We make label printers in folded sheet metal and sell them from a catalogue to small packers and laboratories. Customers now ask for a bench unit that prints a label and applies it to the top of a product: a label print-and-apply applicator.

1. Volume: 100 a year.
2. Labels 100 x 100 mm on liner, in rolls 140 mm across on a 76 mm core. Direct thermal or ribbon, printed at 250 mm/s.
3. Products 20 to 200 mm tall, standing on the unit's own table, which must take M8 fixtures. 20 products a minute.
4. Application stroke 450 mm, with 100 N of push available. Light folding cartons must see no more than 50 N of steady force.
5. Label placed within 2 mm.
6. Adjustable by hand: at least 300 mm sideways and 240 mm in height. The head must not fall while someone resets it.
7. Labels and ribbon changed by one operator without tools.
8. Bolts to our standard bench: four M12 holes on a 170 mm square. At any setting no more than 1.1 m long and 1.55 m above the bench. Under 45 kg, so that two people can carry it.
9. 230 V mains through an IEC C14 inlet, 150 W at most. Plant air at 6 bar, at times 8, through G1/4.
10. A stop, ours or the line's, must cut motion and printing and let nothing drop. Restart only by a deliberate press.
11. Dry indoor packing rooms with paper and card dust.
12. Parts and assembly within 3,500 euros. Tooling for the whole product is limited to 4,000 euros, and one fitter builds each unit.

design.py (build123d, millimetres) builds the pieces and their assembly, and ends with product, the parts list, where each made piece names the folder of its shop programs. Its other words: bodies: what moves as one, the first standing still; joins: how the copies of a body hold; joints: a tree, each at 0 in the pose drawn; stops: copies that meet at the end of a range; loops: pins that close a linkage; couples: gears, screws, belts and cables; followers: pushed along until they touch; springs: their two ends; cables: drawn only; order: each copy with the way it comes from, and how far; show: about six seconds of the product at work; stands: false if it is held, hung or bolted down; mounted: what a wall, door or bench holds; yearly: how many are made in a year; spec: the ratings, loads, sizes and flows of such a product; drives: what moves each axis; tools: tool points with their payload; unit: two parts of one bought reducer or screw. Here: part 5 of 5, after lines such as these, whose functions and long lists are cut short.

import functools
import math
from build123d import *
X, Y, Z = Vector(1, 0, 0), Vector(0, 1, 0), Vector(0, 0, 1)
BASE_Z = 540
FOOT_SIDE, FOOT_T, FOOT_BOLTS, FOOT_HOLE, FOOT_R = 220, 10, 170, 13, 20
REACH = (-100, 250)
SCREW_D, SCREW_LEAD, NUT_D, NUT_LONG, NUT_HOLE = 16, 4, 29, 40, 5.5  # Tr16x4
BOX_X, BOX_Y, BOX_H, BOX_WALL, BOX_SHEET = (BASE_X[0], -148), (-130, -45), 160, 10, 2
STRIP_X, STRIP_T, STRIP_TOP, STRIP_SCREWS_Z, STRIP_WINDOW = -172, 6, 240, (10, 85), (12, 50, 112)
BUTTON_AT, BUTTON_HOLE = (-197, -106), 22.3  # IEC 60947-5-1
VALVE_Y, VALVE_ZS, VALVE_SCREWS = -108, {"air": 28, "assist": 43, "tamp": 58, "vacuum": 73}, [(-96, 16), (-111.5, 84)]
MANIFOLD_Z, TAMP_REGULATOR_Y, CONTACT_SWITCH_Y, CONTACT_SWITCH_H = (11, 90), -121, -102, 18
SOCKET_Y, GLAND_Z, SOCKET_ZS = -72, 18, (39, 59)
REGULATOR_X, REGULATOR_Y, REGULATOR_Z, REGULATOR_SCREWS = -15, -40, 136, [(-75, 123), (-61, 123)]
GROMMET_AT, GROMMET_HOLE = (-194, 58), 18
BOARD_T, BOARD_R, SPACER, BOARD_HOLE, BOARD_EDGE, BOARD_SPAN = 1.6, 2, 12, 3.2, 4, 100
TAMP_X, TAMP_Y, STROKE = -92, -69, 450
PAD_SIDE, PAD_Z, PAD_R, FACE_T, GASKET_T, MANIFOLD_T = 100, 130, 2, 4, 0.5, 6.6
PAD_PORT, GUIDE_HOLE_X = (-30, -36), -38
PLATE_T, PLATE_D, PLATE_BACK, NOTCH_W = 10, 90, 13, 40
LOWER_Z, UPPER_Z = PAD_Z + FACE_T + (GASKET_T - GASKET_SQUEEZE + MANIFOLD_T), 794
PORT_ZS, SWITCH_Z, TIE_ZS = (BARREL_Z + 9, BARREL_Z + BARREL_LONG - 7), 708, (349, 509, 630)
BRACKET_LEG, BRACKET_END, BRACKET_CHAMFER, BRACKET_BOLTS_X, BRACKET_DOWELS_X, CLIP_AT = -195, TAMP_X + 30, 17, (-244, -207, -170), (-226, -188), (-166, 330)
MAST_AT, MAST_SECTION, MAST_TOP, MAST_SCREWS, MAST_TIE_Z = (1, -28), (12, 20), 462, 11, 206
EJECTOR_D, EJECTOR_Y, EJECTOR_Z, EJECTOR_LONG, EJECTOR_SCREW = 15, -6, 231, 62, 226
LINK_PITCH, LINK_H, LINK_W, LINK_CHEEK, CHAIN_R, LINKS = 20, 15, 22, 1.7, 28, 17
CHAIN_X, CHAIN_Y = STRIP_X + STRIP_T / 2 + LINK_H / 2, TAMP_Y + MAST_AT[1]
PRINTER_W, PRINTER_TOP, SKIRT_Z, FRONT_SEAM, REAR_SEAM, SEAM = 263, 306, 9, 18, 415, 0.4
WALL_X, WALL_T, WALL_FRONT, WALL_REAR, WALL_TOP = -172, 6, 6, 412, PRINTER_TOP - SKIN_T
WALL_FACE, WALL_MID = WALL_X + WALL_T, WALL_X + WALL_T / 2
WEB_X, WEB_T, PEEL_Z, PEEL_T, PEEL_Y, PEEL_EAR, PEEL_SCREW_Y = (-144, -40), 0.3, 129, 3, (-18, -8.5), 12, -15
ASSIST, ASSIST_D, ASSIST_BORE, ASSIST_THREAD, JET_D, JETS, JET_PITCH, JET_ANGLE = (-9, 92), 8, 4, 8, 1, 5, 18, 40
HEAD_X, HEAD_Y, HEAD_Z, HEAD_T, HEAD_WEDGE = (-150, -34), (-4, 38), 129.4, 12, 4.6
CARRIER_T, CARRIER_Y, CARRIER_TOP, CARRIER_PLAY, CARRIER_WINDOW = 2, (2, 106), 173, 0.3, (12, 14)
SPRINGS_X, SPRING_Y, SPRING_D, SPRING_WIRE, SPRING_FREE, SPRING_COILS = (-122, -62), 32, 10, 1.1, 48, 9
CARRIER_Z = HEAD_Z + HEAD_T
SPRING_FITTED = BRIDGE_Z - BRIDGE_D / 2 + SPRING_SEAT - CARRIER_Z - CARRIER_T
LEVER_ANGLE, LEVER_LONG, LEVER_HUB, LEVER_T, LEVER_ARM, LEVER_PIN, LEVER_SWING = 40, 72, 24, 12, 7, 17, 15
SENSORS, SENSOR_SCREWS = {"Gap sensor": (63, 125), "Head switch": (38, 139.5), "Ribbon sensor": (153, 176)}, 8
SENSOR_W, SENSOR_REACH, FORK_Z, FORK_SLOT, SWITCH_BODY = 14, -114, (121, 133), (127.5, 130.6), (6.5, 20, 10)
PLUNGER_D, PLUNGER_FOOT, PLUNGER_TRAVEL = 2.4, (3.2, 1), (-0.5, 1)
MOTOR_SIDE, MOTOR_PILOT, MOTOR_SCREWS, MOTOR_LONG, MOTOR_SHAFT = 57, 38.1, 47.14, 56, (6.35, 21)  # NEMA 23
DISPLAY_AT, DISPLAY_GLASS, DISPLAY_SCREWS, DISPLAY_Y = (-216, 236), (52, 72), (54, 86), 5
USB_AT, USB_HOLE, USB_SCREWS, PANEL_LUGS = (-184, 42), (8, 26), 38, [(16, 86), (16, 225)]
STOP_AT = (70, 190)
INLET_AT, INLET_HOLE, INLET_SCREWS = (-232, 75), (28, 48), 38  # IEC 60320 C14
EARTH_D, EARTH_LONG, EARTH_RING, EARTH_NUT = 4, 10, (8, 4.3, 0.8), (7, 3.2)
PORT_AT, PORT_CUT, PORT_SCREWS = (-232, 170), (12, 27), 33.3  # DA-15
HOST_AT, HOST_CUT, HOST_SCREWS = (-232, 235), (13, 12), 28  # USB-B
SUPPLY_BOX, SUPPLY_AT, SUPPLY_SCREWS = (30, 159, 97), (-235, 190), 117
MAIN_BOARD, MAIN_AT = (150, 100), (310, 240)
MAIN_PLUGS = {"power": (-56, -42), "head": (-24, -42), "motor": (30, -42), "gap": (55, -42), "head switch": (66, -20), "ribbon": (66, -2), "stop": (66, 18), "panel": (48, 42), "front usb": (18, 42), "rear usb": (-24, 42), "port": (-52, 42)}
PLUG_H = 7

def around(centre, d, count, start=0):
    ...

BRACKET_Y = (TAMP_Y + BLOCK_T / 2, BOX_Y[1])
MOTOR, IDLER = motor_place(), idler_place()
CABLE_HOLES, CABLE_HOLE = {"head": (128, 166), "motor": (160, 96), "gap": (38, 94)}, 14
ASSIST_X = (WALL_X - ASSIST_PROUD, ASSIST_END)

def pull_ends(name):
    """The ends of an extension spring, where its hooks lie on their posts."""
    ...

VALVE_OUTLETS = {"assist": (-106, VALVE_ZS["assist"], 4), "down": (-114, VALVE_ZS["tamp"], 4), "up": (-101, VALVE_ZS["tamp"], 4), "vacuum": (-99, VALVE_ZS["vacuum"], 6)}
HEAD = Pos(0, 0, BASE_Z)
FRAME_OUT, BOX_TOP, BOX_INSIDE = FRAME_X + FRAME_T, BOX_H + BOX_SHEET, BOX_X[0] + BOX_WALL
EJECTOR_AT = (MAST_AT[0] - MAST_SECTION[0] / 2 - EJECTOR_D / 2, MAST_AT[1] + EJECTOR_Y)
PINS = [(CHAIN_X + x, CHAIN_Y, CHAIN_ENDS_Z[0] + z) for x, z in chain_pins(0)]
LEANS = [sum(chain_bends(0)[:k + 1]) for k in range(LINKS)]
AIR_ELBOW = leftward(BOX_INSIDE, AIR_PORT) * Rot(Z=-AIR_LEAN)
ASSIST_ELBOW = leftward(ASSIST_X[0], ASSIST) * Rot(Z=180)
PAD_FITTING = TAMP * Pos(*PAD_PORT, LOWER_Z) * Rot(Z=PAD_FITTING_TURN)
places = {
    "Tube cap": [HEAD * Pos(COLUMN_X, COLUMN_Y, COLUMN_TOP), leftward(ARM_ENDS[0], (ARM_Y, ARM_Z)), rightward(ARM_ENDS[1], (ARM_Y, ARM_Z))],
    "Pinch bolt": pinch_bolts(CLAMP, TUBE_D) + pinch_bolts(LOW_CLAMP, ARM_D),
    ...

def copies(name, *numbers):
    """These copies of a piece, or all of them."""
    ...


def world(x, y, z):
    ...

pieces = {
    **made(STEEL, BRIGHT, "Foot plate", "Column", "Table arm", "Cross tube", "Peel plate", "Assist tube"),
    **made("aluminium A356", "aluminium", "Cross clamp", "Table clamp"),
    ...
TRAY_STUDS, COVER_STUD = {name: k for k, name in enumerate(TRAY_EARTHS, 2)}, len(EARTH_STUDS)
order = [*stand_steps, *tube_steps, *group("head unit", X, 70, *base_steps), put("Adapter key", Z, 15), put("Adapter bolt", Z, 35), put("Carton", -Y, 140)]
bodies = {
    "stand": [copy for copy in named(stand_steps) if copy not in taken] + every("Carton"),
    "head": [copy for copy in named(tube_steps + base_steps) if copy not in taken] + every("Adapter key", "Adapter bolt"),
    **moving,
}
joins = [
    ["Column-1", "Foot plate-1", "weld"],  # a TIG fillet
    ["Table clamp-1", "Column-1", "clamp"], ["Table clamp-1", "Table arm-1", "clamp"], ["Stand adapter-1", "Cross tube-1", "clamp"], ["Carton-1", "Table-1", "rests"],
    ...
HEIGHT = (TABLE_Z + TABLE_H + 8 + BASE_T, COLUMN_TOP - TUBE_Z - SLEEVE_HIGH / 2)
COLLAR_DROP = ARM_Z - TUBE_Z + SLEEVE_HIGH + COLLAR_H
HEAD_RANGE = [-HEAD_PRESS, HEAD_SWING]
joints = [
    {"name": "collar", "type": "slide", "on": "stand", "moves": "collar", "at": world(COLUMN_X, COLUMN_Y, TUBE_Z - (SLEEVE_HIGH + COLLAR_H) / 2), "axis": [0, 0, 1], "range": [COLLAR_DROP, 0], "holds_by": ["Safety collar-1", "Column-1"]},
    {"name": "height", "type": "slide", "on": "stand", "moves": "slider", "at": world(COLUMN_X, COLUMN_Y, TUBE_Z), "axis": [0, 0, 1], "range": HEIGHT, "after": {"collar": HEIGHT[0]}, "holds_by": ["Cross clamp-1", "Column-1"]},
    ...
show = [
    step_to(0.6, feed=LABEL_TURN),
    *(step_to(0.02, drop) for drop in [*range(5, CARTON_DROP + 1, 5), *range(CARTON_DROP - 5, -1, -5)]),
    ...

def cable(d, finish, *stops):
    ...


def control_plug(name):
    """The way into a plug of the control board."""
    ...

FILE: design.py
def main_plug(name):
    u, v = MAIN_PLUGS[name]
    return (WALL_X - SPACER - BOARD_T - PLUG_H, MAIN_AT[0] - u, MAIN_AT[1] + v), X


def outlet(name):
    return (BOX_INSIDE + 45, *VALVE_OUTLETS[name][:2]), X


def grommet(dx, dz, way=Y):
    return [((GROMMET_AT[0] + dx, y, GROMMET_AT[1] + dz), way) for y in (BRACKET_Y[0] - 1, BOX_Y[1] + 2)[::int(way.Y)]]


def up_to_clip(dx, dy, dz):
    """From behind the grommet up the bracket's back, and through the tube clip."""
    x, y, z = GROMMET_AT[0] + dx, BOX_Y[1] + 6 + dy, CLIP_AT[1] - 14 + dz
    return [((x, y + 12, 80 + dz), Z), ((x, y, 270), Z), ((CLIP_AT[0] - 7, y, z), X), ((CLIP_AT[0] + 7, y, z), X)]


def up_the_barrel(dx, dy, top):
    """In through the bracket's window, and under the ties."""
    return [((TAMP_X + dx, BOX_Y[1] + 1, 302), -Y), *(((TAMP_X + dx, TAMP_Y + dy, z), Z) for z in (322, *TIE_ZS, top))]


def through_chain():
    ways = [Z.rotate(Axis.Y, lean) for lean in LEANS]
    return [(Vector(pin) + way * (LINK_PITCH / 2), way, f"link {k}") for k, (pin, way) in enumerate(zip(PINS, ways), 1)]


def mouth(place, height, reach, lean=0):
    """The mouth of an elbow, and the way into it."""
    way = Y.rotate(Axis.X, lean)
    inside, end = ((HEAD.inverse() * place * Pos(Z * height + way * r)).position for r in (0, reach))
    return end, inside - end


def earth_tag(k, side, toward):
    """The rim of an earth terminal on that side; the lead runs toward the stud (1) or away from it (-1)."""
    return (HEAD.inverse() * places["Earth terminal"][k - 1] * Pos(0, 0, EARTH_RING[2] / 2)).position + side * (EARTH_RING[0] / 2), side * -toward


def head_hole(aside):
    return CABLE_HOLES["head"][0] + aside, CABLE_HOLES["head"][1]


HEAD_LEAD_Z = CARRIER_Z - 4
SUPPLY_END, INLET_END = SUPPLY_AT[1] + SUPPLY_BOX[1] / 2, WALL_REAR - 28
LEAD, TUBE, EARTH, EJECTOR_XY = "black rubber", "black plastic", "#9fb520 plastic", (TAMP_X + EJECTOR_AT[0], TAMP_Y + EJECTOR_AT[1])
# Rails
#   100 to 240 V, 2 A: mains inlet (switch and 3.15 A fuse in the live core) to the power supply. The incoming earth has a stud of its own in the tray;
#     the supply, the rear panel and the side cover are each bonded to another. The tray's paint is masked under the studs and the centre wall.
#   24 V, 6.5 A: power supply to the main board (5 A fuse); behind a 1.1 A fuse to the applicator port, whose link cable reaches the control board.
#   Stop loop, 24 V, 0.5 A: from the control board through the line's stop contact (or the bridging plug), the link cable and the stop button.
#     What comes back is the valve rail, and, through the head switch, the coil of the main board's relay. After a stop, only the start button starts again.
#   Drive rail, 24 V, 5 A, behind that relay: the printhead (2.5 A peak, head lead) and the stepper driver (DRV8825, 1.5 A a phase, motor lead).
#     Its reservoir capacitors lie ahead of the relay, whose contact charges only the driver's own.
#   Valve rail, 24 V, 0.4 A: a MOSFET with a flyback diode drives each of the four coils.
#   5 V, 1 A and 3.3 V, 0.3 A: made on the main board, for its controller, the display, the gap and ribbon sensors, the head's logic and the USB sockets.
#   24 V, 0.2 A on the control board, the line's ready output, and a 5 V regulator for the controller, the start button,
#     the home switch and the contact switch. Delay, time-out and mode are set, and faults are shown, on the printer's display, over the link's serial line.
#   Air, 6 bar: filter regulator to the dump valve, which vents the bank behind it at a stop while the pilot check valve holds the pad where it is, and fills it softly;
#     on to both ends of the cylinder, and by a throttle to the assist tube. The ejector's valve branches off ahead of the dump valve and is open
#     without current, so that a stop leaves the label its suction; its tube runs through the chain. The down stroke has its own regulator, at 1 bar
#     for a folding carton; the pad returns when the contact switch feels the exhaust's back pressure fall. The return is metered in, since the down side
#     holds too little air to brake it. The check valve's pilot comes from behind the dump valve, ahead of that regulator.
cables = [
    *(cable(2.6, finish, ((INLET_AT[0], INLET_END, z), -Y), ((SUPPLY_AT[0], SUPPLY_END, z - 40), -Y)) for finish, z in (("#6b4226 plastic", 90), ("#2a56b0 plastic", 80))),
    cable(2.6, EARTH, ((INLET_AT[0], INLET_END, 60), -Y), ((-222, 370, 34), (0.4, -0.4, -1)), earth_tag(TRAY_STUDS["inlet"], Y, 1)),
    cable(2.6, EARTH, earth_tag(TRAY_STUDS["supply"], -Y, -1), ((SUPPLY_AT[0], SUPPLY_END, 30), -Y)),
    cable(2.6, EARTH, earth_tag(TRAY_STUDS["rear"], Y, -1), ((-193, 394, 18), (0, 1, 0.3)), earth_tag(1, -Z, 1)),
    cable(2.6, EARTH, earth_tag(TRAY_STUDS["cover"], -Y, -1), ((-246, 300, 52), Z), ((-252, 345, 70), (0, 1, 1)), earth_tag(COVER_STUD, -Z, 1)),
    *(cable(2.6, finish, ((SUPPLY_AT[0], SUPPLY_END, z), Y), ((-222, 340 + side, 140), (0, 0.4, 1)), (Vector(main_plug("power")[0]) + Y * side, X)) for finish, z, side in (("#c0281e plastic", 80, 2), (LEAD, 90, -2))),
    cable(4, LEAD, ((WALL_FACE + 22, MOTOR[0] + MOTOR_SIDE / 2, MOTOR[1]), Y), ((WALL_MID + 6, *CABLE_HOLES["motor"]), -X), ((-206, 185, 118), (-0.3, 1, 1)), ((-215, 255, 180), (0, 1, 0.6)), main_plug("motor")),
    cable(4, LEAD, ((-147, HEAD_Y[1], HEAD_LEAD_Z), Y, "printhead"), ((-152, 84, HEAD_LEAD_Z), Y, "printhead"), ((-152, 112, 148), Z), ((WALL_MID + 3, *head_hole(-2)), -X), ((-214, 170, 172), Y), ((-226, 300, 190), Y), main_plug("head")),
    cable(2.5, LEAD, ((-152, SENSORS["Ribbon sensor"][0], SENSORS["Ribbon sensor"][1] - 6), -Z), ((-153, 141, 158), -Y), ((WALL_MID + 3, *head_hole(3)), -X), ((-207, 160, 186), (0, 1, 0.5)), main_plug("ribbon")),
    *(cable(2.5, LEAD, ((x, y, z), -Z), ((x + 3, y_down, 104), -Z), ((WALL_MID, CABLE_HOLES["gap"][0] + side, CABLE_HOLES["gap"][1]), -X), ((-178, 46 + side, 114), (0, 0.6, 1)), ((-178, 120, 143 - side), Y), ((-206, 195, 160 - side), (-0.2, 1, 0.4)), main_plug(name))
      for name, x, y, z, y_down, side in (("gap", -156, 66, FORK_Z[0], 62, 2), ("head switch", -162.5, 38, SENSORS["Head switch"][1] - SWITCH_BODY[2] / 2, 36, -2))),
    *(cable(1.6, LEAD, ((36 - PRINTER_W, STOP_AT[0], STOP_AT[1] + 4 * side), X), ((-210, 110, 214 + 2 * side), (0, 1, 0.4)), (Vector(main_plug("stop")[0]) + Z * side, X)) for side in (-1.25, 1.25)),
    cable(4, "grey plastic", ((DISPLAY_AT[0], DISPLAY_Y + BOARD_T, DISPLAY_AT[1]), Y), ((-218, 235, 282), Y), main_plug("panel")),
    cable(4, LEAD, ((USB_AT[0], DISPLAY_Y + 12, USB_AT[1]), Y), ((-211, 70, 62), (0, 1, 1)), ((-226, 130, 190), (0, 0.6, 1)), ((-226, 262, 276), Y), main_plug("front usb")),
    cable(4, LEAD, ((HOST_AT[0], WALL_REAR - 22, HOST_AT[1]), -Y), ((-228, 358, 268), (0, -1, 0.6)), main_plug("rear usb")),
    cable(4, "grey plastic", ((PORT_AT[0], WALL_REAR - 12, PORT_AT[1]), -Y), ((-212, 374, 215), (0, -0.3, 1)), main_plug("port")),
    cable(6, LEAD, ((PORT_AT[0], WALL_REAR + 36, PORT_AT[1]), Y), ((-254, 472, 162), -X), ((-274, 430, 140), (0, -1, -0.3)), ((-272, 200, 96), -Y), ((-274, 10, 92), -Y), ((-306, -40, 52), (-0.5, -0.7, -1)), ((BOX_X[0] - 22, SOCKET_Y, GLAND_Z), X), ((BOX_INSIDE - 2, SOCKET_Y, GLAND_Z), X)),
    cable(3, LEAD, ((BOX_INSIDE - 2, SOCKET_Y, GLAND_Z), X), ((-244, -83, 34), Z), ((-244, -85, 76), Z), ((-242, -88, 122), Z), control_plug("link")),
    *(cable(2.2, LEAD, ((BOX_INSIDE, SOCKET_Y, z), X), ((x, y, z + 14), Z), ((x, y - 8, control_plug(name)[0][2] - 13), Z), control_plug(name)) for name, z, x, y in (("sensor", SOCKET_ZS[0], -248, -80), ("line", SOCKET_ZS[1], -246, -72))),
    *(cable(2, "#c0281e plastic", ((-218, -70, z), X), ((x, -76, z + 9), Z), ((x, -88, 82), Z), control_plug(name)) for name, x in (("air", -202), ("assist", -206), ("tamp", -210)) for z in [VALVE_ZS[name]]),
    cable(2, "#c0281e plastic", ((-222, -96, VALVE_ZS["vacuum"] + 6.5), Z), control_plug("vacuum")),
    cable(2, LEAD, ((BOX_INSIDE + 8, CONTACT_SWITCH_Y, MANIFOLD_Z[1] + CONTACT_SWITCH_H), Z), ((-220, -94, 112), (1, 0, -0.4)), control_plug("contact")),
    *(cable(1.6, LEAD, ((BUTTON_AT[0] + 4 * side, BUTTON_AT[1], BOX_TOP - 36), -Z), (Vector(control_plug("start")[0]) + X * side, Y)) for side in (-1.25, 1.25)),
    cable(2.5, LEAD, (control_plug("home")[0], -Y), ((-184, -86, 78), -Z), *grommet(4, 3.8), *up_to_clip(4, 3.2, 0), ((-104, -27, 304), X), *up_the_barrel(3.6, 9.7, 655), ((TAMP_X + 10, TAMP_Y + 5.7, SWITCH_Z - 25), Z)),

    cable(8, "#2fb5a8 plastic", ((BOX_X[0] + REGULATOR_X, REGULATOR_Y - 27, REGULATOR_Z), -Y), ((BOX_X[0] + REGULATOR_X, -95, REGULATOR_Z), -Y), ((BOX_X[0] - 13, -139, 104), -Z), mouth(AIR_ELBOW, 20.5, 24)),
    cable(4, TUBE, outlet("down"), *grommet(3, -2), *up_to_clip(0, -0.8, 2.1), ((-108, -31, 310), X), *up_the_barrel(0, 10.7, 650), ((TAMP_X, TAMP_Y + 14.5, PORT_ZS[1] - 12), Z)),
    cable(4, TUBE, outlet("up"), *grommet(-3, 2), *up_to_clip(-4.5, -0.8, -2.1), ((-112, -22, 272), (1, 0.2, -0.8)), ((TAMP_X, TAMP_Y + 30, PORT_ZS[0]), -Y)),
    cable(4, TUBE, outlet("assist"), *grommet(-1.5, -4), mouth(ASSIST_ELBOW, 6, 13)),
    cable(6, TUBE, outlet("vacuum"), ((STRIP_X, CHAIN_Y - 2, 108), (1, 0, 2)), ((CHAIN_X, CHAIN_Y, BOX_H - 8), Z), *through_chain(), ((*EJECTOR_XY, EJECTOR_Z + EJECTOR_LONG + 4), -Z, "carriage")),
    cable(6, "#8a8f93 plastic", ((*EJECTOR_XY, EJECTOR_Z), -Z, "carriage"), ((*EJECTOR_XY, MAST_TIE_Z - 10), -Z, "carriage"), (*mouth(PAD_FITTING, 8, 15, 50), "carriage")),
]

product = {
    "name": "Print-and-apply label applicator",
    "yearly": 100,
    "pieces": pieces,
    "bodies": bodies,
    "joins": joins,
    "joints": joints,
    "stops": [
        {"joint": "collar", "at": COLLAR_DROP, "between": ["Safety collar-1", "Table clamp-1"]}, {"joint": "collar", "at": 0, "between": ["Safety collar-1", "Cross clamp-1"]},
        {"joint": "height", "at": HEIGHT[0], "between": ["Base plate-1", "Table screw-3"]}, {"joint": "height", "at": HEIGHT[1], "between": ["Cross clamp-1", "Tube cap-1"]},
        *({"joint": "reach", "at": end, "between": ["Slide key-1", "Cross tube-1"]} for end in REACH),
        *({"joint": "head lever", "at": end, "between": ["Head lever-1", "Lever pin-1"]} for end in (0, LEVER_SWING)),
        *({"joint": "head open", "at": end, "between": ["Head cheek-1", pin]} for end, pin in zip(HEAD_RANGE, copies("Stop pin"))),
        {"joint": "head lift", "at": 0, "between": ["Printhead-1", "Label web-1"]},
        *({"joint": "head switch", "at": end, "between": ["Switch plunger-1", "Head switch-1"]} for end in PLUNGER_TRAVEL),
        {"joint": "door", "at": 0, "between": ["Door grip-1", "Tray-1"]},
    ],
    "loops": [{"between": [f"link {LINKS}", "carriage"], "at": world(*PINS[-1]), "axis": [0, 1, 0]}],
    "couples": [
        {"follows": "handwheel", "drive": "reach", "ratio": 360 / SCREW_LEAD, "between": ["Lead screw-1", "Lead nut-1"], "unit": True},  # the wheel drives the slide
        {"follows": "motor", "drive": "feed", "between": ["Motor pulley-1", "Platen pulley-1"], "belt": "Platen belt-1"},  # the motor drives the platen
        # Both clutches slip, so that ribbon and liner keep the web's speed, and run free when the web is drawn back
        *({"follows": name, "drive": "feed", "between": [wheel, "Platen pulley-1"], "belt": "Rewinder belt-1"} for name, wheel in (("take-up", "Ribbon clutch-1"), ("rewinder", "Liner clutch-1"), ("idler", "Idler wheel-1"))),
    ],
    "followers": [{"joint": "head switch", "between": ["Switch plunger-1", "Head cheek-1"], "toward": 1}],
    "springs": [
        *({"copy": copy, "from": ["printhead", world(x, SPRING_Y, CARRIER_Z + CARRIER_T)], "to": ["arm", world(x, SPRING_Y, CARRIER_Z + CARRIER_T + SPRING_FITTED)]} for copy, x in zip(copies("Head spring"), SPRINGS_X)),
        *({"copy": f"{name}-1", "from": [a, world(*pull_ends(name)[0])], "to": [b, world(*pull_ends(name)[1])]} for name, a, b in (("Opening spring", "arm", "head"), ("Latch spring", "lever", "arm"))),
    ],
    "drives": [
        {"joint": "tamp", "by": ["Cylinder-1", "Piston rod-1"], "rated": 104, "peak": 120, "speed": 800},  # 6 bar under and on a 16 piston
        {"joint": "feed", "by": ["Feed motor-1", "Motor rotor-1"], "rated": 0.9, "peak": 1.8, "speed": 1430},  # 2:1 belt, 250 mm/s
    ],
    "tools": [{"on": "Pad face-1", "at": world(TAMP_X, TAMP_Y, PAD_Z), "payload_kg": 0.005}],
    "cables": cables,
    "order": order,
    "show": show,
    "stands": False,
    "mounted": ["Foot plate-1"],  # by four M12 bolts of the bench
    "spec": {
        "grams": 38000,  # an estimate: 23 kg of head and printer, 15 kg of stand and table
        "size": [889, None, BASE_Z + UPPER_Z + PLATE_T],
        "volts": 230,
        "watts": 150,
        "work": [{"drive": "tamp", "by": "fluid", "out": "tamp", "travel": STROKE, "newtons": 100, "rated": 120}],  # 6 bar on the piston, less its seals' friction
        "loads": [{"in": "Cylinder-1", "bar": 8}],
        "flows": [
            {"of": "air", "bar": 0.5, "in": world(TAMP_X, TAMP_Y, PAD_Z + FACE_T / 2), "out": world(TAMP_X + PAD_PORT[0], TAMP_Y + PAD_PORT[1], LOWER_Z + 4), "bore": 0.8},  # suction, not pressure
            {"of": "air", "bar": 2, "in": world(ASSIST_X[0] - 3, *ASSIST), "out": world(sum(WEB_X) / 2, *around(ASSIST, ASSIST_D - 2, 1, 90 + JET_ANGLE)[0]), "bore": 0.8},
        ],
        "mates": [["Filter regulator-1", "G1/4"], ["Foot plate-1", f"holes {FOOT_BOLTS}"]],
    },
}
